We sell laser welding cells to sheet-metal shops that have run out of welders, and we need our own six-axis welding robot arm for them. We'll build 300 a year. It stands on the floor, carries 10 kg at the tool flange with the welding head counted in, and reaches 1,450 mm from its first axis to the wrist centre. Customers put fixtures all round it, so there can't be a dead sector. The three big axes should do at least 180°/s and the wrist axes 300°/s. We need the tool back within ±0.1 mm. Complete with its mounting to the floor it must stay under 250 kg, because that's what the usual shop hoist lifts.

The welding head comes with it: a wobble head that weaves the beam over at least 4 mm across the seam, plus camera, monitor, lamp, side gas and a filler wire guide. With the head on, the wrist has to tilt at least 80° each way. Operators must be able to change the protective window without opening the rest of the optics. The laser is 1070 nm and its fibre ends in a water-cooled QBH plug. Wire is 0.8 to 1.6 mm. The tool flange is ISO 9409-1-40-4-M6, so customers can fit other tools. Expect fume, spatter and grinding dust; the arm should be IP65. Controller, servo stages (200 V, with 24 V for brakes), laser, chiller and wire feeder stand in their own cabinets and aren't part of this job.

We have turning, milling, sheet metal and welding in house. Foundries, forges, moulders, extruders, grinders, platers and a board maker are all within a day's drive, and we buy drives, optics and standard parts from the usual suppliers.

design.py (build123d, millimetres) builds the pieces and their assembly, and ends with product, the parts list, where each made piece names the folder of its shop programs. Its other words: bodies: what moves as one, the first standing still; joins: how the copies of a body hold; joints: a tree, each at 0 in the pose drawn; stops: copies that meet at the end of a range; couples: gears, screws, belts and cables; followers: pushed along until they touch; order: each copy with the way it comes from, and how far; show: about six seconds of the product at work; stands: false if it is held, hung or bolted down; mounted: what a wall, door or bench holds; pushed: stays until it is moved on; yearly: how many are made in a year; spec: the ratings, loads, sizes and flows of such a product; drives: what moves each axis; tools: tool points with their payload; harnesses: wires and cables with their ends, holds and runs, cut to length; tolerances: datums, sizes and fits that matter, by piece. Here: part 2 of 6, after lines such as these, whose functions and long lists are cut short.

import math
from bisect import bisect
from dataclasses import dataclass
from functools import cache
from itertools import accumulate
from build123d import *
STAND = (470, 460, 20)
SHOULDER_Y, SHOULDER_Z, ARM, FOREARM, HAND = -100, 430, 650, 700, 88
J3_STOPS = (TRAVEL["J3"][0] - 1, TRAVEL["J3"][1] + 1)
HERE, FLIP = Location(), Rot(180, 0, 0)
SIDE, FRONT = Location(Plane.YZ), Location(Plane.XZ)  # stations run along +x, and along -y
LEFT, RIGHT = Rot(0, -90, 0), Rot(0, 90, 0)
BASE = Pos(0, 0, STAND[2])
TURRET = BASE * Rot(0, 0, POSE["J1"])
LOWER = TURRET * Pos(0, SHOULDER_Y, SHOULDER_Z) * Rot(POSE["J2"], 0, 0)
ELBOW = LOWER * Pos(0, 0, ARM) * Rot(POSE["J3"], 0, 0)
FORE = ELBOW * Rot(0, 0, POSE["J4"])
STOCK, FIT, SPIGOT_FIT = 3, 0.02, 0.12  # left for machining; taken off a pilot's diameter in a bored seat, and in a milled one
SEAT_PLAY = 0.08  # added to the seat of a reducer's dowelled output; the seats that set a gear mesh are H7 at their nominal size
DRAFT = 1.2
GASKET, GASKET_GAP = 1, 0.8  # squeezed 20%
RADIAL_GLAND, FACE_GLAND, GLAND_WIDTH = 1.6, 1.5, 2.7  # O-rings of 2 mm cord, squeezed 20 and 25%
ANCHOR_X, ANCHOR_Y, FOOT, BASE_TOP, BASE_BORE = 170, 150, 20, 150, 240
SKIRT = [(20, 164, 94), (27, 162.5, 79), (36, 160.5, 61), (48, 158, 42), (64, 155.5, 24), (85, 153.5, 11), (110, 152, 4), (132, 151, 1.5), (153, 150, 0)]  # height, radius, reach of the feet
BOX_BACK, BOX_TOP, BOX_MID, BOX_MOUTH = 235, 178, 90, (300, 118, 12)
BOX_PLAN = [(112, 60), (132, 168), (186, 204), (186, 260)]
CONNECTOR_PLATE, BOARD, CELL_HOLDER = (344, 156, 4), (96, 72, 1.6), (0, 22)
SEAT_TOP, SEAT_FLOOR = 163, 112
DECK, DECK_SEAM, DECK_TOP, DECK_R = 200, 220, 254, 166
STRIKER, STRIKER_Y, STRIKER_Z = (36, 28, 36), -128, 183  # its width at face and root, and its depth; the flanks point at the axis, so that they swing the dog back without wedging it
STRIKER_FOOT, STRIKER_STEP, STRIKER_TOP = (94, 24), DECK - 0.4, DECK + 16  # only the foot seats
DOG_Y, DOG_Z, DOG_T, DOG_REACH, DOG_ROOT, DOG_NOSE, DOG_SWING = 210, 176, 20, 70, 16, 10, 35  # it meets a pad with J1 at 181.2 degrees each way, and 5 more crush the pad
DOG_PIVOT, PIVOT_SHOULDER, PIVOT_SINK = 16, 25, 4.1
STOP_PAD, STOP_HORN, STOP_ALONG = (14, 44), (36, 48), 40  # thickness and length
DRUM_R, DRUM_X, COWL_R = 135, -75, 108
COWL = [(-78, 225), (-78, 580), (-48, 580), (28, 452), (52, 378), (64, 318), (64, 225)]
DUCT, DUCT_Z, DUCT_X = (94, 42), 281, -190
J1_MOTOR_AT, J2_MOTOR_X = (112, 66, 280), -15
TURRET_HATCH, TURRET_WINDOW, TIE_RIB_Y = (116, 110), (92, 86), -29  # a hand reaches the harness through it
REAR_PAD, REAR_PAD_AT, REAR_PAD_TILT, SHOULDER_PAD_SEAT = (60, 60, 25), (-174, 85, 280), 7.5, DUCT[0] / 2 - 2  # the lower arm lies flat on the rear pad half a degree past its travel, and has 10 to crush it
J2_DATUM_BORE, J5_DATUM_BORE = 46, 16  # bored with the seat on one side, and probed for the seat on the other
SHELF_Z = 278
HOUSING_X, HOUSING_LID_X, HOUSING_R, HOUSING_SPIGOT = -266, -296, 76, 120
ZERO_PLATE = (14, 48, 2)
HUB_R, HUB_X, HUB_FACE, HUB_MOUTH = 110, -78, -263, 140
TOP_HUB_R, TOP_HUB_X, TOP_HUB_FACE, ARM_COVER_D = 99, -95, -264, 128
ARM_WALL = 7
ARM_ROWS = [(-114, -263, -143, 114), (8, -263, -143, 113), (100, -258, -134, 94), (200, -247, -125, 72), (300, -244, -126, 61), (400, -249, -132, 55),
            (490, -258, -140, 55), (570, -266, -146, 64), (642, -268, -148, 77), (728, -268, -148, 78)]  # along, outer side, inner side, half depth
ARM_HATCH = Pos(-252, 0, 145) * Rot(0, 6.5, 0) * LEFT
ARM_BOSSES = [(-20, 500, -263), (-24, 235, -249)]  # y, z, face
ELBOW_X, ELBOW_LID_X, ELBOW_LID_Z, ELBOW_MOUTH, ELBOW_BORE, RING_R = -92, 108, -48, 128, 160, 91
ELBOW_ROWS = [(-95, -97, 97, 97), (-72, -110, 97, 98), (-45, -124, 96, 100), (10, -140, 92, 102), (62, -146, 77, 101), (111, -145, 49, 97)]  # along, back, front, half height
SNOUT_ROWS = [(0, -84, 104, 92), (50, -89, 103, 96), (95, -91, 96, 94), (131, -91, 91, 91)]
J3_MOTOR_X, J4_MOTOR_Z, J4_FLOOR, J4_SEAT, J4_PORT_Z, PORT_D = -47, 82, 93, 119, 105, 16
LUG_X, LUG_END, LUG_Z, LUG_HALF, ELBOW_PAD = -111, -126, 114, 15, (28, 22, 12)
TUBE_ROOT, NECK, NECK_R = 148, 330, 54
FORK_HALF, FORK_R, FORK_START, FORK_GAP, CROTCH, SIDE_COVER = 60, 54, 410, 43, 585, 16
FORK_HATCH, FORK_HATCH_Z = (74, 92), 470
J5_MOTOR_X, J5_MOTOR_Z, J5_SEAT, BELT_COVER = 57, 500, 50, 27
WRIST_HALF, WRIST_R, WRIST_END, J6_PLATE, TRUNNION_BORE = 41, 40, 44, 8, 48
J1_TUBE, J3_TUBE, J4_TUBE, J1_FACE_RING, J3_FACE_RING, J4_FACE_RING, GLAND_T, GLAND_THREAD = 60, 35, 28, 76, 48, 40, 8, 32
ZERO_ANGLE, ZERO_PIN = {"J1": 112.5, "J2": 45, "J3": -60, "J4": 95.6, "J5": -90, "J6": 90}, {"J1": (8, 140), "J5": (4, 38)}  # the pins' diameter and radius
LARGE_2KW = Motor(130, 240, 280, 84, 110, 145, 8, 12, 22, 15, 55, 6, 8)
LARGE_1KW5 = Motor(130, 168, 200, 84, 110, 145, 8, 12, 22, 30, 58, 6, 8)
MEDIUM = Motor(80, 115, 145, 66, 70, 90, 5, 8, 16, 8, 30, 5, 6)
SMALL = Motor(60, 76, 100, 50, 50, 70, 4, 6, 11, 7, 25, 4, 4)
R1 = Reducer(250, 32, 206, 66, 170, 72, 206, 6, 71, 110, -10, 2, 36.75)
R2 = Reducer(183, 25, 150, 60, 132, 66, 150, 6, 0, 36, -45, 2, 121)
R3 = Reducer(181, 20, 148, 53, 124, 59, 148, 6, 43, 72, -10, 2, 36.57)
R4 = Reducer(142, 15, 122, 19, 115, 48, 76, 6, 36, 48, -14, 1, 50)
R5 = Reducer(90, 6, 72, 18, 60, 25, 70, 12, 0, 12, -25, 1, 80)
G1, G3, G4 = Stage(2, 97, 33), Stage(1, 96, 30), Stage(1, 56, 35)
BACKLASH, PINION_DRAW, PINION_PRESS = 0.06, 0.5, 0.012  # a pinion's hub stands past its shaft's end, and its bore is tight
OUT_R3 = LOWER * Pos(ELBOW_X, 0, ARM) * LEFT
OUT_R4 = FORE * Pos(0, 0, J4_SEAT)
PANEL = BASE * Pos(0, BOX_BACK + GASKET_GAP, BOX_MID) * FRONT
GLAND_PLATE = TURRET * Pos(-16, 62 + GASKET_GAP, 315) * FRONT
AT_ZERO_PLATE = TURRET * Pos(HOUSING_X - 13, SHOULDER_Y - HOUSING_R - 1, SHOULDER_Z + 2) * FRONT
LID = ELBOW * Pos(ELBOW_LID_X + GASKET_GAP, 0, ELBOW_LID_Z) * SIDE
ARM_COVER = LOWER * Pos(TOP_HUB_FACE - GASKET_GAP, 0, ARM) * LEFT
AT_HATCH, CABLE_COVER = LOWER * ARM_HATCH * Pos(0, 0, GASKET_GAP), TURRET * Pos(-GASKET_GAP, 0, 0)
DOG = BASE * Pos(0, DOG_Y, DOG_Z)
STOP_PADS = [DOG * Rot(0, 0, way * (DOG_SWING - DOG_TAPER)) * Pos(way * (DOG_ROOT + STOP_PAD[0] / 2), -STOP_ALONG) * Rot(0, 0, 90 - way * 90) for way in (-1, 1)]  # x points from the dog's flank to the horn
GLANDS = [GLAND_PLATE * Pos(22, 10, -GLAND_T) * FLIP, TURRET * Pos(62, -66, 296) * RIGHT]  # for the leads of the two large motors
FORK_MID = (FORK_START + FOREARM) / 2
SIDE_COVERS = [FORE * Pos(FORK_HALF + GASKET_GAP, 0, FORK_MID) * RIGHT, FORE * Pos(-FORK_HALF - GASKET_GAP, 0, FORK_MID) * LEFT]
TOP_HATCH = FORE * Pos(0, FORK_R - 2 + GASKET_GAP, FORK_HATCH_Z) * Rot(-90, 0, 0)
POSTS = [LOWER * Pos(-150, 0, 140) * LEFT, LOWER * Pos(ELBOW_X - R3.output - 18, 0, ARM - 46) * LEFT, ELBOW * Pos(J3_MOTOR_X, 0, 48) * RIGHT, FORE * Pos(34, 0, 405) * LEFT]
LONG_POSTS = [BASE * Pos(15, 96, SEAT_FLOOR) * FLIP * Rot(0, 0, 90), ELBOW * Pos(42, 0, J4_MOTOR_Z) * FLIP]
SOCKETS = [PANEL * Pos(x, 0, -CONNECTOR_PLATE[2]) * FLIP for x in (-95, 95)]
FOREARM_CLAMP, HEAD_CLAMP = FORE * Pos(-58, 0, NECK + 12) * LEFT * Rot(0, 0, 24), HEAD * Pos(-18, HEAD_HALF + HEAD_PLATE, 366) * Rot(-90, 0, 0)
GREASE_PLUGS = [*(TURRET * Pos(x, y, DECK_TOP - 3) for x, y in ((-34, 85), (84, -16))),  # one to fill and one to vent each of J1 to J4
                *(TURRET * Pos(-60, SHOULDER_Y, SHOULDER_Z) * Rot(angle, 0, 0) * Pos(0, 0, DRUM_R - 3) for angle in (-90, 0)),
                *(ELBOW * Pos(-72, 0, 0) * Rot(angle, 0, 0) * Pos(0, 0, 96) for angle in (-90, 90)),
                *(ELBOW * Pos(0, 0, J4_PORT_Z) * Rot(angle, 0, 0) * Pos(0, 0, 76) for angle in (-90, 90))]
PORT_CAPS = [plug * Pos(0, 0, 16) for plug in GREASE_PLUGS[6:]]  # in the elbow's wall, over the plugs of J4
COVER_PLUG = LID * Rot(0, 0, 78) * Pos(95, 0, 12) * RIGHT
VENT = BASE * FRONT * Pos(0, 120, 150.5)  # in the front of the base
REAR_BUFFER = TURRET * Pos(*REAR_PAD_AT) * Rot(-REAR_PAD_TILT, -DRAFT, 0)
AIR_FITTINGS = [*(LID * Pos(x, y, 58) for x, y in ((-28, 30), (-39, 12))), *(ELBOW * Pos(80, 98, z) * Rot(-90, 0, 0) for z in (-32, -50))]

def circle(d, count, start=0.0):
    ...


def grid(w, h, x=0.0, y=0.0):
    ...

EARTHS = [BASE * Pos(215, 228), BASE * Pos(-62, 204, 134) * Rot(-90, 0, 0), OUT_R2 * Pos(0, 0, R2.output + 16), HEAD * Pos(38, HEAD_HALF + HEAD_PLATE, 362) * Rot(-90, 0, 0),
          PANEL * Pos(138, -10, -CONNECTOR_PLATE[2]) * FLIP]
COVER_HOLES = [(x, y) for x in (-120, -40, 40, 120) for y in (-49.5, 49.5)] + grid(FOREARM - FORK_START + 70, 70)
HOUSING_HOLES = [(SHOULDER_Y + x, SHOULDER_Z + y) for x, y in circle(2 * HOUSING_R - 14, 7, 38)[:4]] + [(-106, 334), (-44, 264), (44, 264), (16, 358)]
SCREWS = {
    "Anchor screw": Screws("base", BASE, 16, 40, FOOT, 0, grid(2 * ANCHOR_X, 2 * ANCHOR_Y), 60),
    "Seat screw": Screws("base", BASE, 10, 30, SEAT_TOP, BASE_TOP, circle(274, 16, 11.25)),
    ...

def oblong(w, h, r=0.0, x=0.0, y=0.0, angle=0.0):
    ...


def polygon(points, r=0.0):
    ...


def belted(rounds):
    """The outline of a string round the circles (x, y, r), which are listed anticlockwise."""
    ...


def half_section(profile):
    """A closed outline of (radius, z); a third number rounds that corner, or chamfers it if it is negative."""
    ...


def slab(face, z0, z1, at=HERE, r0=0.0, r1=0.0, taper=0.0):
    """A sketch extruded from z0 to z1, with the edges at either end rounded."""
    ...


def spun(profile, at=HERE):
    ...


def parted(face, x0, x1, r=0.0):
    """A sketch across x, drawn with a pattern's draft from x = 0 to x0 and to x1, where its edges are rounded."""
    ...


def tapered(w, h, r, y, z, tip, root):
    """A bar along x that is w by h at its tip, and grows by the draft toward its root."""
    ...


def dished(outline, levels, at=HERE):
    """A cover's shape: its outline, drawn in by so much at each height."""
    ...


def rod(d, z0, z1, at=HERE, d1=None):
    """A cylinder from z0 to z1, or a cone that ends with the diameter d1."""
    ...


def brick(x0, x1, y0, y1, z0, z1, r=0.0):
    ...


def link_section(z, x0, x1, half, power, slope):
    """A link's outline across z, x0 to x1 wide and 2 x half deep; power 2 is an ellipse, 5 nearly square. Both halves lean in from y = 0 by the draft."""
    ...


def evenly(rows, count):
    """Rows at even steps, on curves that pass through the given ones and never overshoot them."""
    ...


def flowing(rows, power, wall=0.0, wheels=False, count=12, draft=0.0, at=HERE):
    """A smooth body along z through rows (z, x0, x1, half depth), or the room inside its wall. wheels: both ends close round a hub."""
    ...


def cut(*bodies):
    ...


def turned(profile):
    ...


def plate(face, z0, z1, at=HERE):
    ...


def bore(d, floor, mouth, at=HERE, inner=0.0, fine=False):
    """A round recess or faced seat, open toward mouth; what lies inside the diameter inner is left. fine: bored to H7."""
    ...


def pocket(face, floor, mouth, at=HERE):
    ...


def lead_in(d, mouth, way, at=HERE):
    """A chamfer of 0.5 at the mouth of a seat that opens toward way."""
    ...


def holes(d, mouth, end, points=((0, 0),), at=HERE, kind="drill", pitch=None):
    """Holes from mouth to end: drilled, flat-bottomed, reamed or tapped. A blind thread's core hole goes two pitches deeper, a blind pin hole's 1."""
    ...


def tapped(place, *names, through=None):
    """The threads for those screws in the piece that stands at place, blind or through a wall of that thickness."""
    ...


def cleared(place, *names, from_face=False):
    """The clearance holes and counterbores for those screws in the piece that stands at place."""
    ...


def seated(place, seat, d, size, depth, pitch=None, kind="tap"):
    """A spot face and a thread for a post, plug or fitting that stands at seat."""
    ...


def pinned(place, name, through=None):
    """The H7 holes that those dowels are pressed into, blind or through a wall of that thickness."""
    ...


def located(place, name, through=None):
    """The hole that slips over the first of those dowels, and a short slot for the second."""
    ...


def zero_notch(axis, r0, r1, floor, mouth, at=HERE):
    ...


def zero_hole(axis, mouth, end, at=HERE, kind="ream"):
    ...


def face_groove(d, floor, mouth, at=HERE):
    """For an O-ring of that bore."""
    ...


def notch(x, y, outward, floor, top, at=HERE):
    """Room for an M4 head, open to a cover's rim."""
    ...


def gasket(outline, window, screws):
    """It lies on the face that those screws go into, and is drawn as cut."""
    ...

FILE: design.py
# ---------------------------------------------------------------- base
def skirt_outline(z, radius, reach):
    """A circle that swells toward the four anchor screws."""
    feet = [math.degrees(math.atan2(y, x)) for x, y in SCREWS["Anchor screw"].points]
    points = []
    for angle in range(90, 450, 4):
        r = radius + reach * sum(math.exp(-(abs((angle - foot + 180) % 360 - 180) / 13.5) ** 2.6) for foot in feet)
        points.append((r * math.cos(math.radians(angle)), r * math.sin(math.radians(angle)), z))
    return Wire([Edge.make_spline(points, periodic=True, parameters=list(range(len(points) + 1)))])


TOOLING_HOLES = [(-94, 34), (94, 34), (-57, -82), (57, -82)]  # in lugs that hold the casting on the mill


def box_plan(wall):
    right = [(x - wall, y + wall * (k in (1, 2))) for k, (x, y) in enumerate(BOX_PLAN)]
    return polygon(right + [(-x, y) for x, y in right[::-1]], 18)


@cache
def base_skin():
    with BuildPart() as skin:
        add(Solid.make_loft([skirt_outline(*row) for row in SKIRT]))
        add(Solid.make_loft([skirt_outline(-STOCK, SKIRT[0][1] + 2, SKIRT[0][2]), skirt_outline(*SKIRT[0])]))
        add(slab(box_plan(0), -STOCK, BOX_TOP, r1=8, taper=1.5) - rod(292, BASE_TOP, 200, d1=300))
        add(slab(oblong(68, 30, 4, 0, -156), -STOCK, 30, taper=2) & slab(polygon([(-33, -20), (33, -20), (31.5, 26), (-31.5, 26)], 12), 130, 180, FRONT))  # datum pad
        for pad in STOP_PADS:
            add(slab(oblong(STOP_HORN[0] + STOCK, STOP_HORN[1], 6, (STOP_PAD[0] + STOP_HORN[0] - STOCK) / 2), -4, DOG_T, BASE.inverse() * pad, r1=3, taper=2))  # stop horn
        cut(brick(-250, 250, BOX_BACK + STOCK, 300, -10, 200))
    return skin.part


@cache
def base_room():
    with BuildPart() as room:
        turned([(0, -20), (146, -20), (146, 10, 4), (154, 20, 6), (146, 64, 60), (143, 108, 8), (BASE_BORE / 2 - STOCK, 126, 4), (BASE_BORE / 2 - STOCK, 170), (0, 170)])
        add(slab(box_plan(11), 8, BOX_TOP - 8) & brick(-200, 200, 80, BOX_BACK - 14, 0, 200) - rod(324, 118, 200))
        add(slab(oblong(*BOX_MOUTH, 0, BOX_MID), -BOX_BACK + 20, -BOX_BACK - 20, FRONT))
        add([brick(120, 200, -20, 20, -20, 26, 10).moved(Rot(0, 0, math.degrees(math.atan2(y, x)))) for x, y in SCREWS["Anchor screw"].points])
        cut(*[slab(oblong(72, 20, 10, 126), 98, 108, Rot(0, 0, math.degrees(math.atan2(y, x)))) for x, y in TOOLING_HOLES])
        cut(*[slab(oblong(60, 50, 12, 19), -18, -4, BASE.inverse() * pad) for pad in STOP_PADS], rod(36, -26, -4, BASE.inverse() * DOG), brick(-73, -51, 158, 206, 122, 172))  # for the stop and the earth stud
    return room.part


def make_base():
    with BuildPart() as base:
        add(base_skin())
        cut(base_room())
        holes(6.6, 98, 108, TOOLING_HOLES, kind="through")
        pocket(oblong(418, 450, 12, 0, 22), 0, -STOCK)
        bore(304, BASE_TOP, BOX_TOP + 1, inner=226)
        bore(BASE_BORE, 122, BASE_TOP, inner=200)
        lead_in(BASE_BORE, BASE_TOP, 1)
        pocket(oblong(390, 200, 12, 0, BOX_MID), -BOX_BACK, -BOX_BACK - STOCK, FRONT)
        cleared(BASE, "Anchor screw", from_face=True)
        tapped(BASE, "Seat screw", "Connector plate screw", "Left stop pad screw", "Right stop pad screw")
        located(BASE, "Stand dowel")
        pinned(BASE, "Seat dowel")
        right = [tuple((BASE.inverse() * STOP_PADS[1] * Pos(STOP_PAD[0] / 2, y)).position)[:2] for y in (-48, 62)]
        pocket(polygon(right + [(-x, y) for x, y in right[::-1]], 11), DOG_Z, DOG_Z + DOG_T)
        bore(DOG_PIVOT, -PIVOT_SINK, 0, BASE.inverse() * DOG, fine=True)
        holes(12, -PIVOT_SINK, -26, at=BASE.inverse() * DOG, kind="tap through")
        seated(BASE, EARTHS[1], 25, 5, 11)
        holes(6, 171, 160, grid(36, 0, 0, 13), FRONT, "tap")
        seated(BASE, VENT, 20, 12, 11, 1.5)
        holes(8, 0, -31, at=BASE.inverse() * VENT, kind="through")
    return base.part


def make_stand_plate():
    with BuildPart() as stand:  # four M16 anchors hold it to the floor
        plate(oblong(*STAND[:2], 12, 0, 20), -STAND[2], 0)
        tapped(BASE, "Anchor screw", through=STAND[2])
        tapped(BASE, "Stand earth stud")
        pinned(BASE, "Stand dowel", STAND[2])
        holes(18, 0, -STAND[2], grid(STAND[0] - 56, 150), kind="through")
    return stand.part


def make_stop_dog():
    with BuildPart() as dog:  # the striker swings it against one padded horn or the other, so that J1 has more than a full turn
        plate(belted([(0, -DOG_REACH, DOG_NOSE), (0, 0, DOG_ROOT)]), 0, DOG_T)
        holes(DOG_PIVOT, DOG_T, 0, kind="ream")
    return dog.part


def make_reducer_seat():
    floor, pilot, tube, seal = DECK - R1.output, (BASE_BORE - SPIGOT_FIT) / 2, J1_TUBE / 2, J1_FACE_RING / 2 + 2
    with BuildPart() as seat:
        turned([(tube + RADIAL_GLAND, SEAT_FLOOR, -0.3), (116, SEAT_FLOOR, -2), (116, 138), (pilot, 142), (pilot, BASE_TOP), (149, BASE_TOP, -0.5), (149, SEAT_TOP, -1.5), (107, SEAT_TOP, -1),
                (107, floor + 4, 1), ((R1.output_d + SEAT_PLAY) / 2, floor + 4, -0.5), ((R1.output_d + SEAT_PLAY) / 2, floor), (seal, floor), (seal, floor - FACE_GLAND), (tube, floor - FACE_GLAND, -0.5),
                (tube, SEAT_FLOOR + GLAND_WIDTH), (tube + RADIAL_GLAND, SEAT_FLOOR + GLAND_WIDTH)])
        cleared(BASE, "Seat screw", "J1 output screw")
        tapped(BASE, "J1 tube screw")
        located(BASE, "Seat dowel", SEAT_TOP - BASE_TOP)
        pinned(BASE, "J1 output dowel", floor - SEAT_FLOOR)
        zero_hole("J1", SEAT_TOP, BASE_TOP)
        holes(6, 0, -11, at=BASE.inverse() * LONG_POSTS[0], kind="tap")
    return seat.part


def make_connector_plate():
    with BuildPart() as panel:
        plate(oblong(*CONNECTOR_PLATE[:2], 8), -CONNECTOR_PLATE[2], 0)
        for socket in SOCKETS:
            pocket(oblong(36, 86, 3), -CONNECTOR_PLATE[2], 0, PANEL.inverse() * socket)  # size 16B bulkhead housing
        cleared(PANEL, "Connector plate screw")
        tapped(PANEL, "Power socket screw", "Signal socket screw", "Earth bar screw", "Panel earth stud", through=CONNECTOR_PLATE[2])
        holes(3, -CONNECTOR_PLATE[2], 0, SCREWS["Board screw"].points, kind="tap through")
    return panel.part


def make_connector_gasket():
    return gasket(oblong(*CONNECTOR_PLATE[:2], 8), oblong(*BOX_MOUTH), "Connector plate screw")


def make_battery_board():
    with BuildPart() as board:
        plate(oblong(*BOARD[:2]), 0, BOARD[2])
        holes(3.2, BOARD[2], 0, SCREWS["Board screw"].points, kind="through")
        holes(2.6, BOARD[2], 0, [(-23.25, 6), (23.25, -6)], Pos(*CELL_HOLDER), "through")
    return board.part


def cable_tube(d, wall, flange_d, flange, length, screws, place):
    """A flanged tube through a hollow reducer; the flange's seat is z = 0. Its end has the 20 degree lead-in of DIN 3760, and behind that the seal's hardened and ground track."""
    r, tip = (d - SPIGOT_FIT) / 2, d / 2 - wall + 1
    with BuildPart() as tube:
        turned([(d / 2 - wall, -flange, 2), (flange_d / 2, -flange, -0.5), (flange_d / 2, 0), (r, 0), (r, length - (wall - 1) / math.tan(math.radians(20))), (tip, length), (d / 2 - wall, length, 0.7)])
        cleared(place, screws)
    return tube.part


AT_TUBE_1, AT_TUBE_3, AT_TUBE_4 = BASE * Pos(0, 0, SEAT_FLOOR), OUT_R3 * Pos(0, 0, R3.output + 16) * FLIP, OUT_R4 * Pos(0, 0, R4.output + 8) * FLIP


def make_j1_cable_tube():
    return cable_tube(J1_TUBE, 3, 86, 4, 130, "J1 tube screw", AT_TUBE_1)


def make_j3_cable_tube():
    return cable_tube(J3_TUBE, 2.5, 58, 4, 116, "J3 tube screw", AT_TUBE_3)


def make_j4_cable_tube():
    return cable_tube(J4_TUBE, 2.5, 58, 3, 92, "J4 tube screw", AT_TUBE_4)


# ---------------------------------------------------------------- turret
SHOULDER = Pos(0, SHOULDER_Y, SHOULDER_Z) * SIDE
J1_PAD = Pos(*J1_MOTOR_AT[:2], 0)
TURRET_TOOLING = [circle(284, 1, angle)[0] for angle in (85, 124, 220, 305)]  # holes that hold the casting on the mill


def drum_outline():
    with BuildSketch() as sketch:
        with BuildLine():
            front, back = (SHOULDER_Y - DRUM_R, SHOULDER_Z), (SHOULDER_Y + DRUM_R, SHOULDER_Z)
            ThreePointArc(back, (SHOULDER_Y, SHOULDER_Z + DRUM_R), front)
            TangentArc(front, (-152, 228), tangent=(0, -1))
            TangentArc(back, (58, 228), tangent=(0, -1))
            Line((-152, 228), (58, 228))
        make_face()
    return sketch.face()


@cache
def turret_skin():
    """The mould parts at x = 0, through the axis of the disc."""
    with BuildPart() as drum:
        add(parted(drum_outline(), DRUM_X - STOCK, 80))
        add(slab(half_section([p + (150,) * (k in (3, 4, 5)) for k, p in enumerate(COWL)]), -300, 300, FRONT), mode=Mode.INTERSECT)
        fillet([e for e in drum.edges() if e.bounding_box().min.X > DRUM_X and e.bounding_box().size.Z > 3], 5)
        cut(slab(polygon([(-68, -68), (68, -74), (68, 68), (-68, 68)], 8), J1_MOTOR_AT[2] - 2, 600, J1_PAD))
    pad, (x, y, seat) = [(0, DECK - STOCK), (48, DECK - STOCK), (50, 232, 20), (64, 262), (0, 262)], REAR_PAD_AT
    with BuildPart() as skin:
        turned([(0, DECK - STOCK), (DECK_R, DECK - STOCK), (DECK_R - 0.5, DECK_SEAM), (DECK_R - 1.5, DECK_SEAM), (DECK_R - 2, DECK_TOP - 8, 16), (100, DECK_TOP), (0, DECK_TOP + 7)])
        add(drum.part)
        add(rod(2 * DRUM_R - 4, -42, 40, SHOULDER, 2 * COWL_R + 3) & slab(polygon([(-50, 440), (32, 440), (4, 580), (-50, 580)]), -300, 300, FRONT))  # hood
        add(tapered(*DUCT, 8, 0, DUCT_Z, DUCT_X - STOCK, -60))
        add(slab(polygon([(-156, 238), (-60, 238), (-60, 270), (-186, 270)]), -50, 50, FRONT) & tapered(80, 80, 8, 0, 250, -190, -60))
        add((slab(polygon([(-108, 222), (-84, 245), (x + 36, seat + 8), (x - 33, seat + 8), (x - 33, seat - 20), (-124, 222)]), -130, -30, FRONT)
             & tapered(78, 90, 6, y - 6, seat - 30, x - 34, -80)) - slab(oblong(200, 140), 0, 40, TURRET.inverse() * REAR_BUFFER))  # the rear pad's bracket
        add(parted(oblong(40, TURRET_HATCH[1] + 18, 6, 46, 310), DRUM_X - STOCK, 44))  # gland plate's boss
        add(spun(pad, J1_PAD))
        add(slab(polygon([(-42, 226), (42, 226), (62, 262), (-62, 262)]), -68.5, 0, J1_PAD * SIDE))
        add(tapered(130, 32, 2, J1_MOTOR_AT[1], 260.5, 180, 43.5) & slab(oblong(172, 136, 20, -20), 235, 285, J1_PAD))
        add(slab(oblong(116, 116, 7, 2, 2), 270, J1_MOTOR_AT[2] + STOCK, J1_PAD))
        for x, y in SCREWS["Shelf screw"].points:
            add(rod(26, 240, SHELF_Z + STOCK, Pos(x, y), 20))
        cut(spun([(0, -100), (54, -100), (52, -44, 5), (0, -44)], SHOULDER))
    return skin.part


@cache
def deck_room():
    with BuildPart() as room:
        add(spun([(0, 180), (101, 180), (100, 227, 4), (28, 227), (27.5, 244), (0, 244)]))
        add(spun([(130, 180), (155, 180), (154, 236, 8), (131, 238, 8)]) - rod(124, 170, 250, J1_PAD)
            - brick(-58, 58, -160, -110, DECK - STOCK, 250) - brick(125, 160, -10, 10, DECK - STOCK, 250).moved(Rot(0, 0, ZERO_ANGLE["J1"])))
        add(spun([(50, 220), (98, 220), (97.5, 242, 6), (50.5, 242, 6)]) - brick(-76, 64, -200, 50, 200, 260) - rod(104, 170, 250, J1_PAD))
    return room.part


@cache
def harness_room():
    with BuildPart() as room:
        add(parted(polygon([(-124, 242), (41, 242), (29, 372), (-210, 372), (-184, 300), (-153, 255)], 9), -64, 52, 6)
            - spun([(0, -70), (COWL_R + 12.5, -70), (COWL_R + 11, 0), (COWL_R + 12.5, 70), (0, 70)], SHOULDER) - slab(oblong(158, 158, 19), 230, 400, J1_PAD)
            - slab(polygon([(p[0] - 12, p[1]) for p in COWL[3:6]] + [(70, 318), (70, 452)]), -300, 300, FRONT))
        cut(slab(polygon([(-47, 230), (-37, 230), (-37, 256), (TIE_RIB_Y, 262), (TIE_RIB_Y, 296), (-47, 296)], 3), -70, -6, SIDE))  # rib for the tie saddle
        add(tapered(68, DUCT[1] - 11, 6, 7, DUCT_Z, -135, -56))
        add(tapered(50, DUCT[1] - 15, 6, 0, DUCT_Z, DUCT_X - 30, -130))
        add(slab(oblong(TURRET_WINDOW[0], TURRET_WINDOW[1] + 1, 10), 45, -45, TURRET.inverse() * GLAND_PLATE) & parted(oblong(86, TURRET_WINDOW[1], 2, 62, 315), -70, 40))
    return room.part


def pinion_room():
    return rod(68, 210, 300, J1_PAD, 71)


def cowl_room():
    return spun([(0, -64), (17, -64), (19, -44), (20, J2_MOTOR_X + STOCK), (84, J2_MOTOR_X + STOCK), (85, -45, 3), (COWL_R - 1, -45, 5), (COWL_R + 1, 90), (0, 90)], SHOULDER)


@cache
def turret_room():
    return solid(deck_room(), harness_room(), pinion_room(), cowl_room())


def make_turret():
    with BuildPart() as turret:
        add(turret_skin())
        cut(turret_room())
        bore(364, DECK, DECK - STOCK, inner=190)
        bore(R1.spigot_d, 230, DECK, inner=40)
        lead_in(R1.spigot_d, DECK, -1)
        bore(75, 238, 230, fine=True)  # lip seal 60 x 75 x 8
        bore(64, 248, 238)
        pocket(oblong(119, 119, 5.5, 2.5, 2.5), J1_MOTOR_AT[2], J1_MOTOR_AT[2] + STOCK, J1_PAD)
        bore(LARGE_1KW5.spigot, J1_MOTOR_AT[2] - 10, J1_MOTOR_AT[2], J1_PAD)
        lead_in(LARGE_1KW5.spigot, J1_MOTOR_AT[2], 1, J1_PAD)
        bore(76, 207, J1_MOTOR_AT[2] - 10, J1_PAD)
        bore(2 * HUB_R + 12, DRUM_X, DRUM_X - STOCK - 1, SHOULDER, 96)
        bore(R2.spigot_d, DRUM_X + 7, DRUM_X, SHOULDER, 96)
        lead_in(R2.spigot_d, DRUM_X, -1, SHOULDER)
        bore(174, J2_MOTOR_X, J2_MOTOR_X + STOCK, SHOULDER)
        bore(LARGE_2KW.spigot, J2_MOTOR_X - 7, J2_MOTOR_X, SHOULDER)
        lead_in(LARGE_2KW.spigot, J2_MOTOR_X, 1, SHOULDER)
        bore(52, -36, -48, SHOULDER, fine=True)  # lip seal 36 x 52 x 7
        bore(J2_DATUM_BORE, J2_MOTOR_X - 6, -36, SHOULDER, fine=True)
        pocket(oblong(8, 48, 4, 0, -68), J2_MOTOR_X - 7, J2_MOTOR_X, SHOULDER)  # what passes the lip seal drains out under the motor, where it is seen
        pocket(oblong(104, 76, 12, 0, DUCT_Z), DUCT_X, DUCT_X - 17, SIDE)
        for face in (oblong(TURRET_HATCH[0] + 16, TURRET_HATCH[1] + 16, 11, -7, 6), oblong(24, TURRET_HATCH[1] - 6, 11, 58, 18)):
            pocket(face, GASKET_GAP, -STOCK - 1, TURRET.inverse() * GLAND_PLATE)
        pocket(oblong(36, 70, 11, -158, DUCT_Z + 3), SHOULDER_PAD_SEAT, SHOULDER_PAD_SEAT + STOCK + 1, FRONT)
        holes(24, SHELF_Z + STOCK, SHELF_Z, SCREWS["Shelf screw"].points, kind="flat")
        bore(42, 0, STOCK, TURRET.inverse() * GLANDS[1])
        bore(GLAND_THREAD - 1.5, -13, 0, TURRET.inverse() * GLANDS[1])
        holes(GLAND_THREAD, 0, -12, at=TURRET.inverse() * GLANDS[1], kind="tap through", pitch=1.5)
        pocket(striker_foot(0.1), STRIKER_TOP, DECK)
        tapped(TURRET, "Striker screw")
        holes(6.6, 252, 236, TURRET_TOOLING, kind="through")
        holes(9, 252, 216, circle(2 * ZERO_PIN["J1"][1], 1, ZERO_ANGLE["J1"]), kind="flat")
        zero_hole("J1", DECK, 216)
        zero_notch("J2", HUB_R - 12, DRUM_R + 6, DRUM_X + 3, DRUM_X - STOCK, SHOULDER)
        pinned(TURRET, "Cable housing dowel")
        tapped(TURRET, "J1 case screw", "J1 motor screw", "J2 case screw", "J2 motor screw", "Cable housing screw", "Gland plate screw", "Shelf screw", "Shoulder buffer screw", "Turret saddle screw")
        for plug in GREASE_PLUGS[:2]:
            seated(TURRET, plug, 18, 10, 12, 1, "tap through")
        for plug in GREASE_PLUGS[2:4]:
            seated(TURRET, plug, 18, 10, 10, 1)
            holes(9, 0, -81, at=TURRET.inverse() * plug, kind="through")
        tapped(TURRET, "Rear buffer screw")
    return turret.part


def striker_foot(gap=0.0):
    return oblong(STRIKER_FOOT[0] + 2 * gap, STRIKER_FOOT[1] + 2 * gap, 6 + gap, 0, STRIKER_Y - STRIKER_FOOT[1] / 2)


def striker_lug():
    face, root, depth = STRIKER
    return polygon([(-face / 2, STRIKER_Y - depth), (face / 2, STRIKER_Y - depth), (root / 2, STRIKER_Y), (-root / 2, STRIKER_Y)], 5)


def make_striker():
    with BuildPart() as striker:  # its foot is let into the deck, whose pocket takes the blow; the screws only keep it from tipping
        plate(striker_lug(), STRIKER_Z, STRIKER_STEP)
        plate(striker_foot(), STRIKER_STEP, STRIKER_TOP)
        cleared(TURRET, "Striker screw")
    return striker.part


def make_gland_plate():
    with BuildPart() as gland:  # it shuts the turret's hand hole once the harness is tied
        plate(oblong(*TURRET_HATCH, 8), -GLAND_T, 0)
        holes(GLAND_THREAD, 0, -GLAND_T, at=GLAND_PLATE.inverse() * GLANDS[0], kind="tap through", pitch=1.5)
        cleared(GLAND_PLATE, "Gland plate screw")
    return gland.part


def make_gland_gasket():
    return gasket(oblong(*TURRET_HATCH, 8), oblong(*TURRET_WINDOW, 10), "Gland plate screw")


def make_cable_shelf():
    with BuildPart() as shelf:
        plate(polygon([(88, -104), (222, -104), (222, -28), (88, -28)], 8), SHELF_Z, SHELF_Z + 6)
        for y in (-80, -52):
            pocket(oblong(14, 6, 3, 170, y), SHELF_Z, SHELF_Z + 6)  # cable tie
        cleared(TURRET, "Shelf screw")
    return shelf.part


def housing_outline(inset=0.0):
    return belted([(SHOULDER_Y, SHOULDER_Z, HOUSING_R - inset), (-30, DUCT_Z + 2, 30 - inset), (30, DUCT_Z + 2, 30 - inset)])


@cache
def cable_housing_skin():
    """The mould parts at the face of the cover."""
    r = HOUSING_SPIGOT / 2
    with BuildPart() as skin:
        add(slab(housing_outline(), HOUSING_LID_X - STOCK, HOUSING_X, SIDE, r1=3, taper=DRAFT))
        add(tapered(*DUCT, 8, 0, DUCT_Z, DUCT_X + STOCK, HOUSING_X - 5))
        add(spun([(0, HOUSING_X - 2), (r + STOCK + 0.3, HOUSING_X - 2), (r + STOCK, HUB_FACE + 2), (r - STOCK, HUB_FACE + 18), (0, HUB_FACE + 18)], SHOULDER))  # its cone leads the seal on
        add(tapered(14, ZERO_PLATE[1] + 2, 2, SHOULDER_Y - HOUSING_R + 4, SHOULDER_Z + 2, HOUSING_X - 5, HOUSING_LID_X - STOCK))  # zero plate's pad
    return skin.part


@cache
def cable_housing_room():
    with BuildPart() as room:
        add(slab(housing_outline(5.5), HOUSING_LID_X - 20, HOUSING_X - 6, SIDE, r1=3, taper=DRAFT))
        add(tapered(DUCT[0] - 13, DUCT[1] - 13, 6, 0, DUCT_Z, DUCT_X - 12, HOUSING_X - 10))
        add(dished(lambda inset: oblong(DUCT[0] - 14, DUCT[1] - 14 - inset, 6, 0, DUCT_Z - inset / 2), [(0, HOUSING_X + 4), (-3, HOUSING_X - 3), (-9, HOUSING_X - 8)], SIDE))
        add(tapered(50, DUCT[1] - 15, 6, 0, DUCT_Z, DUCT_X + 24, DUCT_X - 14))
        add(rod(HOUSING_SPIGOT - 14, HOUSING_X - 10, HUB_FACE + 38, SHOULDER, HOUSING_SPIGOT - 16.5))
        cut(*[rod(12.5, HOUSING_LID_X - STOCK, HOUSING_X, SIDE * Pos(y, z), 14) for y, z in HOUSING_HOLES])
        cut(tapered(14, ZERO_PLATE[1] + 8, 2, SHOULDER_Y - HOUSING_R + 4, SHOULDER_Z + 2, HOUSING_LID_X - STOCK, HOUSING_X))
    return room.part


def make_cable_housing():
    with BuildPart() as housing:
        add(cable_housing_skin())
        cut(cable_housing_room())
        pocket(housing_outline(-4), HOUSING_LID_X, HOUSING_LID_X - STOCK, SIDE)
        pocket(oblong(104, 52, 12, 0, DUCT_Z), DUCT_X, DUCT_X + STOCK, SIDE)
        cleared(TURRET, "Cable housing screw", from_face=True)
        bore(HOUSING_SPIGOT + 42, HOUSING_X + 1, HUB_FACE + 18, SHOULDER, HOUSING_SPIGOT - SPIGOT_FIT)  # the shoulder seal's track
        located(TURRET, "Cable housing dowel")
        tapped(TURRET, "Cable cover screw")
        pocket(oblong(50, ZERO_PLATE[1] + 24, 11, -4), 0, STOCK, TURRET.inverse() * AT_ZERO_PLATE)
        tapped(TURRET, "Zero plate screw")
    return housing.part


def make_zero_plate():
    w, h, t = ZERO_PLATE
    with BuildPart() as mark:  # its notch is the shoulder's zero mark
        plate(half_section([(-w / 2, -h / 2, 2), (w / 2, -h / 2, 2), (w / 2, -2), (w / 2 - 4, 0), (w / 2, 2), (w / 2, h / 2, 2), (-w / 2, h / 2, 2)]), 0, t)
        cleared(AT_ZERO_PLATE, "Zero plate screw")
    return mark.part


def cable_cover_skin():
    return dished(housing_outline, [(0, HOUSING_LID_X + STOCK), (0.4, HOUSING_LID_X - 7), (18, HOUSING_LID_X - 24)], SIDE)


def cable_cover_room():
    return dished(housing_outline, [(12, HOUSING_LID_X + 2 * STOCK), (13, HOUSING_LID_X - 10), (21, HOUSING_LID_X - 19)], SIDE)


def make_cable_cover():
    with BuildPart() as cover:
        add(cable_cover_skin())
        cut(cable_cover_room())
        pocket(housing_outline(-4), HOUSING_LID_X, HOUSING_LID_X + STOCK, SIDE)
        for x, y in HOUSING_HOLES:
            rim, _ = housing_outline().outer_wire().closest_points(Vertex(x, y, 0))
            notch(x, y, math.degrees(math.atan2(rim.Y - y, rim.X - x)), SCREWS["Cable cover screw"].head, HOUSING_LID_X - 20, SIDE)
        cleared(CABLE_COVER, "Cable cover screw", from_face=True)
    return cover.part


def make_cable_cover_gasket():
    return gasket(housing_outline(), housing_outline(14), "Cable cover screw")


# ---------------------------------------------------------------- lower arm
TOP_HUB = Pos(0, 0, ARM) * SIDE
WEB, TOP_WEB = DRUM_X - R2.output, ELBOW_X - R3.output
ARM_TOOLING = [(WEB, y, z) for y, z in circle(76, 4)] + [(TOP_WEB, y, ARM) for y in (-46, 46)]  # sunk holes that hold the casting on the machine


def stop_rib():
    """Its flanks lie flat on the elbow's pads at the two stops of J3."""
    back, front = ([tuple((Rot(0, 0, stop) * Pos(-math.copysign(LUG_HALF + ELBOW_PAD[2], stop), r)).position)[:2] for r in (85, LUG_Z + 12)] for stop in J3_STOPS)
    return polygon([*front, (0, -LUG_Z - 16), *back[::-1]])


@cache
def lower_arm_skin():
    with BuildPart() as skin:
        add(flowing(ARM_ROWS, 5, wheels=True, count=44, draft=2))
        add(rod(2 * HUB_R, -200, HUB_X + STOCK, SIDE * Rot(0, 0, 90)))
        add(spun([(0, -215), (72, -215), (TOP_HUB_R, -130, 60), (TOP_HUB_R, TOP_HUB_X + STOCK), (0, TOP_HUB_X + STOCK)], TOP_HUB * Rot(0, 0, 90)))
        add(rod(2 * HOUSING_R + 24, -245, HUB_FACE - STOCK, SIDE, 2 * HOUSING_R - 4))
        add(rod(ARM_COVER_D + 18, -244, TOP_HUB_FACE - 5, TOP_HUB, ARM_COVER_D - 4))
        for y, z, face in ARM_BOSSES:
            add(rod(30, face + 12, face - 2, SIDE * Pos(y, z), 20))
        add(slab(stop_rib(), -165, TOP_HUB_X - 3, TOP_HUB))
    return skin.part


@cache
def lower_arm_room():
    with BuildPart() as room:
        add(flowing(ARM_ROWS, 5, ARM_WALL, wheels=True, count=44))
        cut(rod(2 * HUB_R + 20, WEB - 18, -100, SIDE), rod(2 * TOP_HUB_R + 20, TOP_WEB - 18, -100, TOP_HUB))
        cut(brick(-214, -120, 56, 100, 170, 250, 8))  # a thicker wall where the rear pad meets it
        cut(rod(22, 2, -30, LOWER.inverse() * POSTS[0], 34), slab(oblong(112, 78, 10), -11, 10, ARM_HATCH))
        cut(rod(ARM_COVER_D + 4, TOP_HUB_FACE + 13, -300, TOP_HUB), rod(HUB_MOUTH + 14, HUB_FACE + 14, -300, SIDE))
        cut(*[rod(20, face + 22, face, SIDE * Pos(y, z), 30) for y, z, face in ARM_BOSSES])
        add(rod(HUB_MOUTH - 6 - 2 * STOCK, -290, -230, SIDE))
        add(rod(ARM_COVER_D - 24, -290, -230, TOP_HUB))
        add(slab(oblong(68, 40, 12), -25, 25, ARM_HATCH))
        add(spun([(0, WEB + 6), (HUB_R - 9, WEB + 6, 5), (HUB_R - 8, -55), (0, -55)], SIDE))
        add(spun([(0, TOP_WEB + 6), (TOP_HUB_R - 15, TOP_WEB + 6, 5), (TOP_HUB_R - 9, -124), (TOP_HUB_R - 9, -72), (0, -72)], TOP_HUB))
        add([rod(14, x - 6, x + 8, SIDE * Pos(y, z), 17) for x, y, z in ARM_TOOLING])
    return room.part


def hatch_outline(gap=0.0):
    return belted([(-42, -27, 8 + gap), (42, -17, 8 + gap), (42, 17, 8 + gap), (-42, 27, 8 + gap)])


def make_lower_arm():
    with BuildPart() as arm:
        add(lower_arm_skin())
        cut(lower_arm_room())
        bore(2 * HUB_R + 12, HUB_X, HUB_X + STOCK, SIDE, 2 * HUB_R - 30)
        bore(R2.output_d + 26, WEB + 4, WEB + 7, SIDE)
        bore(R2.output_d + SEAT_PLAY, WEB, WEB + 4, SIDE)
        lead_in(R2.output_d + SEAT_PLAY, WEB + 4, 1, SIDE)
        bore(2 * TOP_HUB_R + 12, TOP_HUB_X, TOP_HUB_X + STOCK, TOP_HUB, 2 * TOP_HUB_R - 30)
        bore(R3.flange_d + 4, ELBOW_X - 30, TOP_HUB_X, TOP_HUB, R3.flange_d - 38)
        bore(R3.output_d + 30, TOP_WEB + 4, TOP_WEB + 7, TOP_HUB)
        bore(R3.output_d + SEAT_PLAY, TOP_WEB, TOP_WEB + 4, TOP_HUB)
        lead_in(R3.output_d + SEAT_PLAY, TOP_WEB + 4, 1, TOP_HUB)
        bore(J3_FACE_RING + 4, TOP_WEB - FACE_GLAND, TOP_WEB, TOP_HUB)
        bore(J3_TUBE, TOP_WEB - 20, TOP_WEB, TOP_HUB)
        bore(2 * HOUSING_R + 14, HUB_FACE, HUB_FACE - STOCK, SIDE, HUB_MOUTH - 16)
        bore(HUB_MOUTH - 6, HUB_FACE + 16, HUB_FACE, SIDE, HUB_MOUTH - 48)
        bore(HUB_MOUTH, HUB_FACE + 7.5, HUB_FACE, SIDE, HUB_MOUTH - 42)  # lip seal 120 x 140 x 7.5
        lead_in(HUB_MOUTH, HUB_FACE, -1, SIDE)
        bore(ARM_COVER_D + 2, TOP_HUB_FACE, TOP_HUB_FACE - 6, TOP_HUB, ARM_COVER_D - 40)
        bore(62, TOP_WEB - 16, TOP_WEB - 19, TOP_HUB)
        bore(J3_TUBE + 2 * RADIAL_GLAND, TOP_WEB - 16 + GLAND_WIDTH, TOP_WEB - 16, TOP_HUB)
        bore(62, WEB - 16, WEB - 19, SIDE)
        pocket(hatch_outline(1), 0, 5, ARM_HATCH)
        cleared(LOWER, "J2 output screw", "J3 output screw", from_face=True)
        tapped(LOWER, "Arm cover screw", "Arm hatch screw", "J3 tube screw", "Arm earth stud")
        pinned(LOWER, "J2 output dowel")
        pinned(LOWER, "J3 output dowel")
        zero_notch("J2", HUB_R - 14, HUB_R + 6, HUB_X - 3, HUB_X, SIDE)
        zero_notch("J3", TOP_HUB_R - 12, TOP_HUB_R + 6, TOP_HUB_X - 3, TOP_HUB_X, TOP_HUB)
        for x, y, z in ARM_TOOLING:
            holes(6.6, x - 6, x - 18, [(y, z)], SIDE, "through")
        seated(LOWER, POSTS[0], 14, 6, 11)
        holes(6, -18, 0, at=LOWER.inverse() * POSTS[1], kind="tap through")
        for y, z, face in ARM_BOSSES:
            seated(HERE, Pos(face, y, z) * LEFT, 24, 8, 14)
    return arm.part


def make_arm_hatch():
    with BuildPart() as hatch:
        plate(hatch_outline(), 0, 2)
        cleared(AT_HATCH, "Arm hatch screw")
    return hatch.part


def make_arm_hatch_gasket():
    return gasket(hatch_outline(), oblong(68, 40, 12), "Arm hatch screw")


def make_arm_cover():
    r = ARM_COVER_D / 2
    with BuildPart() as cover:
        turned([(0, 0), (r, 0, -0.5), (r, 6, 2), (r - 45, 9, 200), (0, 9)])
        cleared(ARM_COVER, "Arm cover screw")
    return cover.part


def make_arm_cover_gasket():
    return gasket(Face(Wire.make_circle(ARM_COVER_D / 2)), Face(Wire.make_circle(ARM_COVER_D / 2 - 12)), "Arm cover screw")


# ---------------------------------------------------------------- elbow
ACROSS = Location(Plane((0, 0, 0), x_dir=(0, 0, 1), z_dir=(1, 0, 0)))
ELBOW_TOOLING = grid(144, 0, 0, -42)  # sunk holes that hold the casting on the mill; the reducer's flange covers them


@cache
def elbow_housing_skin():
    with BuildPart() as skin:
        add(flowing(ELBOW_ROWS, 2, at=ACROSS))
        add(flowing(SNOUT_ROWS, 2, count=8))
        add(brick(LUG_END, -84, -LUG_HALF, LUG_HALF, LUG_Z - 11, LUG_Z + 11, 2))  # stop lug
    return skin.part

@cache
def elbow_housing_room():
    with BuildPart() as room:
        add(flowing(ELBOW_ROWS, 2, 7, at=ACROSS) & brick(J3_MOTOR_X - 2, ELBOW_LID_X - 14, -120, 120, -170, 120))
        add(spun([(0, 20), (84, 20, 20), (84, 100, 5), (ELBOW_BORE / 2 - STOCK, 108), (ELBOW_BORE / 2 - STOCK, 150), (0, 150)]) - rod(196, -110, J3_MOTOR_X - 3, SIDE))
        add(rod(170, 60, ELBOW_LID_X + 22, SIDE * Pos(0, ELBOW_LID_Z)))
        cut(slab(oblong(80, 80, 10, 0, -G3.centres), -60, J3_MOTOR_X + 2, SIDE), rod(20, -10, 0, ELBOW.inverse() * POSTS[2]), *[rod(24, 0.5, 12, ELBOW.inverse() * plug, 32) for plug in GREASE_PLUGS[6:]])
        add(spun([(0, -115), (R3.spigot_d / 2 - STOCK, -115), (R3.spigot_d / 2 - STOCK, -65, 4), (0, -65)], SIDE))
        add([rod(14, ELBOW_X + 6, -115, SIDE * Pos(y, z)) for y, z in ELBOW_TOOLING])
    return room.part


def make_elbow_housing():
    motor = SIDE * Pos(0, -G3.centres)
    with BuildPart() as elbow:
        add(elbow_housing_skin())
        cut(elbow_housing_room())
        holes(6.6, ELBOW_X + 6, J3_MOTOR_X, ELBOW_TOOLING, SIDE, "through")
        bore(202, ELBOW_X, ELBOW_X - STOCK, SIDE, 130)
        zero_notch("J3", R3.flange_d / 2 + 1, 112, ELBOW_X + 3, ELBOW_X, SIDE)
        bore(R3.spigot_d, -62, ELBOW_X, SIDE)
        lead_in(R3.spigot_d, ELBOW_X, -1, SIDE)
        bore(47, -55, -62, SIDE, fine=True)  # lip seal 35 x 47 x 7
        bore(38, -44, -55, SIDE)
        bore(204, ELBOW_LID_X, ELBOW_LID_X + STOCK, SIDE * Pos(0, ELBOW_LID_Z), 160)
        pocket(oblong(83, 83, 10.5), J3_MOTOR_X, J3_MOTOR_X + STOCK, motor)
        bore(MEDIUM.spigot, J3_MOTOR_X - 6, J3_MOTOR_X, motor, fine=True)
        lead_in(MEDIUM.spigot, J3_MOTOR_X, 1, motor)
        bore(43, -86, J3_MOTOR_X - 6, motor)
        bore(190, ELBOW_MOUTH, ELBOW_MOUTH + STOCK, inner=146)
        bore(ELBOW_BORE, J4_MOTOR_Z - 3, ELBOW_MOUTH, inner=118)
        lead_in(ELBOW_BORE, ELBOW_MOUTH, 1)
        tapped(ELBOW, "J3 case screw", "J3 motor screw", "Elbow cover screw", "J4 housing screw", "Front elbow buffer screw", "Rear elbow buffer screw")
        holes(6, -15, 0, at=ELBOW.inverse() * POSTS[2], kind="tap through")
        for plug in GREASE_PLUGS[4:6]:
            seated(ELBOW, plug, 16, 10, 24, 1, "tap through")
        for cap in PORT_CAPS:
            seated(ELBOW, cap, 22, PORT_D, 14, kind="through")
        for fitting in AIR_FITTINGS[2:]:
            seated(ELBOW, fitting, 14, 5, 7, kind="tap through")
    return elbow.part


def elbow_cover_skin():
    return spun([(0, -STOCK), (97.5, -STOCK), (96.5, 24, 50), (60, 58, 60), (0, 64)])


def elbow_cover_room():
    return spun([(0, 58), (57, 52, 50), (84, 24, 30), (86.5, -2 * STOCK), (0, -2 * STOCK)]) - [rod(16, -7, 3, LID.inverse() * fitting, 24) for fitting in AIR_FITTINGS[:2]]


def make_elbow_cover():
    with BuildPart() as cover:
        add(elbow_cover_skin())
        cut(elbow_cover_room())
        bore(204, 0, -STOCK, inner=160)
        for x, y in SCREWS["Elbow cover screw"].points:
            notch(x, y, math.degrees(math.atan2(y, x)), SCREWS["Elbow cover screw"].head, 34)
        cleared(LID, "Elbow cover screw", from_face=True)
        for fitting in AIR_FITTINGS[:2]:
            seated(LID, fitting, 14, 5, 8, kind="tap through")
        seated(LID, COVER_PLUG, 16, 10, 12, 1, "tap through")
    return cover.part


def make_elbow_gasket():
    return gasket(Face(Wire.make_circle(96.5)), Face(Wire.make_circle(85)), "Elbow cover screw")


def make_j4_housing():
    pilot, well, seat, seal, motor = (ELBOW_BORE - SPIGOT_FIT) / 2, R4.flange_d / 2 + 1.5, (R4.spigot_d + FIT) / 2, 19, Pos(0, G4.centres)
    with BuildPart() as housing:  # a closed gear case, with a lip seal 28 x 38 x 7 in its floor
        turned([(14.5, J4_MOTOR_Z, -0.3), (78.5, J4_MOTOR_Z, -1), (78.5, 90), (pilot, 94), (pilot, ELBOW_MOUTH), (RING_R, ELBOW_MOUTH, -0.5), (RING_R, ELBOW_MOUTH + 9, -0.5), (well, ELBOW_MOUTH + 9, -0.5),
                (well, J4_SEAT), (seat, J4_SEAT, -1), (seat, J4_FLOOR), (seal, J4_FLOOR, -0.5), (seal, J4_FLOOR - 7), (14.5, J4_FLOOR - 7)])
        for x, y, w, h, floor in ((-72, 0, 56, 160, 101), (76, 0, 48, 150, 101), (0, -73, 130, 54, 94)):
            pocket(oblong(w, h, 11, x, y), floor, J4_MOTOR_Z)  # clears the wall of J3, and lightens
        bore(SMALL.spigot, J4_MOTOR_Z + 4, J4_MOTOR_Z, motor, fine=True)
        lead_in(SMALL.spigot, J4_MOTOR_Z, -1, motor)
        face_groove(O_RINGS["J4 motor"], J4_MOTOR_Z + FACE_GLAND, J4_MOTOR_Z, motor)
        bore(40, J4_SEAT - R4.spigot + PINION_DRAW, J4_MOTOR_Z + 4, motor)
        fill, vent = GREASE_PLUGS[6:]  # grease enters behind the pinion, and leaves on the far side of the wheel
        seated(ELBOW, fill, PORT_D, 10, 12, 1, "tap through")
        seated(ELBOW, vent, PORT_D, 10, 10, 1)
        holes(9, 0, -39, at=ELBOW.inverse() * vent, kind="through")
        holes(6, 0, -11, at=ELBOW.inverse() * LONG_POSTS[1], kind="tap")
        zero_notch("J4", RING_R - 8, RING_R + 5, ELBOW_MOUTH + 6.5, ELBOW_MOUTH + 9)
        cleared(ELBOW, "J4 housing screw")
        tapped(ELBOW, "J4 case screw", "J4 motor screw")
    return housing.part


# ---------------------------------------------------------------- forearm
def make_j4_hub():
    seat, pilot, register, tube, seal = J4_SEAT + R4.output, 68 - SPIGOT_FIT / 2, (R4.output_d + FIT) / 2, J4_TUBE / 2, J4_FACE_RING / 2 + 2
    with BuildPart() as hub:
        turned([(72, TUBE_ROOT - 10, -0.5), (RING_R, TUBE_ROOT - 10, -0.5), (RING_R, TUBE_ROOT, -0.5), (pilot, TUBE_ROOT), (pilot, TUBE_ROOT + 4, -0.5), (63, TUBE_ROOT + 4, 1), (63, seat + 8, -4),
                (tube + RADIAL_GLAND, seat + 8, -0.3), (tube + RADIAL_GLAND, seat + 8 - GLAND_WIDTH), (tube, seat + 8 - GLAND_WIDTH), (tube, seat + FACE_GLAND), (seal, seat + FACE_GLAND), (seal, seat),
                (register, seat), (register, seat - 5), (58.5, seat - 7), (58.5, TUBE_ROOT - 8), (72, TUBE_ROOT - 8)])
        cleared(FORE, "J4 output screw")
        tapped(FORE, "Forearm screw", through=10)
        tapped(FORE, "J4 tube screw", through=8)
        pinned(FORE, "J4 output dowel", 8)
        pinned(FORE, "Forearm dowel", 10)
        zero_notch("J4", RING_R - 8, RING_R + 5, TUBE_ROOT - 7.5, TUBE_ROOT - 10)
    return hub.part


@cache
def forearm_tube_skin():
    return spun([(0, TUBE_ROOT - STOCK), (RING_R, TUBE_ROOT - STOCK), (RING_R - 0.5, TUBE_ROOT + 10, 2), (76, TUBE_ROOT + 11, 3), (60, 215, 260), (NECK_R, NECK + STOCK), (0, NECK + STOCK)])


@cache
def forearm_tube_room():
    return spun([(0, 120), (65, 120), (65.5, 174, 20), (53.5, 217, 150), (48, NECK - 15, 2), (27, NECK - 15), (27, NECK + 25), (0, NECK + 25)])


def make_forearm_tube():
    neck = SCREWS["Neck screw"]
    with BuildPart() as tube:
        add(forearm_tube_skin())
        cut(forearm_tube_room())
        bore(190, TUBE_ROOT, TUBE_ROOT - STOCK, inner=120)
        bore(136, TUBE_ROOT + 5, TUBE_ROOT, inner=94)
        lead_in(136, TUBE_ROOT, -1)
        bore(116, NECK, NECK + STOCK, inner=44)
        bore(60, NECK - 17, NECK)
        lead_in(60, NECK, 1)
        holes(14, neck.head - 4, neck.head, neck.points, kind="flat")
        cleared(FORE, "Forearm screw", "Neck screw", from_face=True)
        located(FORE, "Forearm dowel")
        located(FORE, "Neck dowel")
    return tube.part


J5_AXIS = Pos(0, 0, FOREARM) * SIDE
FORK_BOSSES = [(x, z) for x in (-42, 42) for z in (412, 548)]


def fork_outline(inset=0.0):
    r = FORK_R - inset
    return oblong(2 * r, FOREARM - FORK_START + 2 * r, r, 0, FORK_MID)


@cache
def fork_skin():
    with BuildPart() as skin:
        add(slab(fork_outline(), -FORK_HALF - STOCK, FORK_HALF + STOCK, SIDE))
        neck = [(NECK - 7, -NECK_R, NECK_R, NECK_R - 0.5, 2), (NECK + 15, -NECK_R, NECK_R, NECK_R - 0.5, 2), (NECK + 50, -57, 57, NECK_R - 0.7, 3), (FORK_START + 5, -58, 58, NECK_R - 1, 6)]
        add(Solid.make_loft([link_section(*row, 0.03) for row in evenly(neck, 8)]))
        add(rod(22, -48, -60, SIDE * Pos(0, NECK + 12), 18))
        for x, z in FORK_BOSSES:
            add(rod(20, -FORK_R + 4, -FORK_R - 3, FRONT * Pos(x, z), 16))
    return skin.part


@cache
def fork_room():
    with BuildPart() as room:
        add(slab(fork_outline(9), -85, -J5_SEAT - 2, SIDE))
        add(slab(fork_outline(9), J5_SEAT + 2, 85, SIDE) - brick(40, J5_MOTOR_X + 2, -60, 60, J5_MOTOR_Z - 54, J5_MOTOR_Z + 54))
        add(slab(fork_outline(9.5), -60, 32, SIDE) & brick(-70, 40, -60, 60, 360, CROTCH - 33))
        add(slab(oblong(66, 74, 5, 0, J5_MOTOR_Z), 20, 60, SIDE))
        add(rod(48, NECK - 30, 385))
        add(slab(oblong(FORK_HATCH[0] - 24, FORK_HATCH[1] - 24, 8, 0, FORK_HATCH_Z), -30, -80, FRONT))
        add(slab(oblong(2 * FORK_GAP, 260, FORK_GAP, 0, CROTCH + 130), -70, 70, FRONT))
        for way in (-1, 1):
            add(Solid.make_loft([Wire.make_circle(r, Plane((0, way * y, z), z_dir=(0, 1, 0))) for y, z, r in ((12, CROTCH + 46, 41), (60, CROTCH + 6, 30))]))  # scoop
    return room.part


def make_fork():
    with BuildPart() as fork:
        add(fork_skin())
        cut(fork_room())
        bore(124, NECK - 4, NECK - 7)
        bore(124, NECK, NECK - 4, inner=60 - SPIGOT_FIT)
        for way in (-1, 1):
            pocket(fork_outline(-2), way * FORK_HALF, way * (FORK_HALF + STOCK), SIDE)
        bore(R5.flange_d + 1, J5_SEAT, FORK_HALF, J5_AXIS)
        bore(R5.body_d, FORK_GAP - 1, J5_SEAT, J5_AXIS, fine=True)
        lead_in(R5.body_d, J5_SEAT, 1, J5_AXIS)
        bore(70, -J5_SEAT, -J5_SEAT - STOCK, J5_AXIS)
        bore(TRUNNION_BORE, -FORK_GAP + 1, -J5_SEAT, J5_AXIS, fine=True)  # bored in line with the reducer's seat; the wrist's bearing passes through it
        pocket(oblong(82, 130, 10.5, 0, J5_MOTOR_Z), J5_MOTOR_X, J5_MOTOR_X + STOCK, SIDE)
        pocket(oblong(FORK_HATCH[0] + 2, FORK_HATCH[1] + 2, 9), -GASKET_GAP, 3 - GASKET_GAP, FORE.inverse() * TOP_HATCH)
        tapped(FORE, "Neck screw", "Belt cover screw", "Wire cover screw", "Cable clip screw", "J5 plate screw")
        tapped(FORE, "J5 case screw", "Trunnion screw", "Fork hatch screw", through=8)
        pinned(FORE, "Neck dowel")
        zero_hole("J5", -J5_SEAT - 2, -FORK_GAP, J5_AXIS)
        seated(FORE, POSTS[3], 14, 6, 11)
        seated(FORE, FOREARM_CLAMP, 20, 8, 13)
        holes(6, -FORK_R - 3, -FORK_R + 4, FORK_BOSSES, FRONT, "tap")
    return fork.part


def cover_outline(inset):
    return oblong(FOREARM - FORK_START + 2 * (FORK_R - inset), 2 * (FORK_R - inset), FORK_R - inset)


def side_cover_skin(depth):
    return dished(cover_outline, [(0, -STOCK), (depth / 40, depth - 7), (7, depth)])


def side_cover_room(depth):
    return dished(cover_outline, [(11, -2 * STOCK), (11.5, depth - 7), (14.5, depth - 4)])


def fork_cover(depth):
    with BuildPart() as cover:
        add(side_cover_skin(depth))
        cut(side_cover_room(depth))
        pocket(cover_outline(-3), 0, -STOCK)
        for x, y in COVER_HOLES:
            outward = math.degrees(math.atan2(y, math.copysign(max(abs(x) - (FOREARM - FORK_START) / 2, 0), x)))
            notch(x, y, outward, SCREWS["Belt cover screw"].head, depth)
        cleared(SIDE_COVERS[0], "Belt cover screw", from_face=True)
    return cover.part


def make_side_cover():
    return fork_cover(SIDE_COVER)


def make_belt_cover():
    return fork_cover(BELT_COVER)
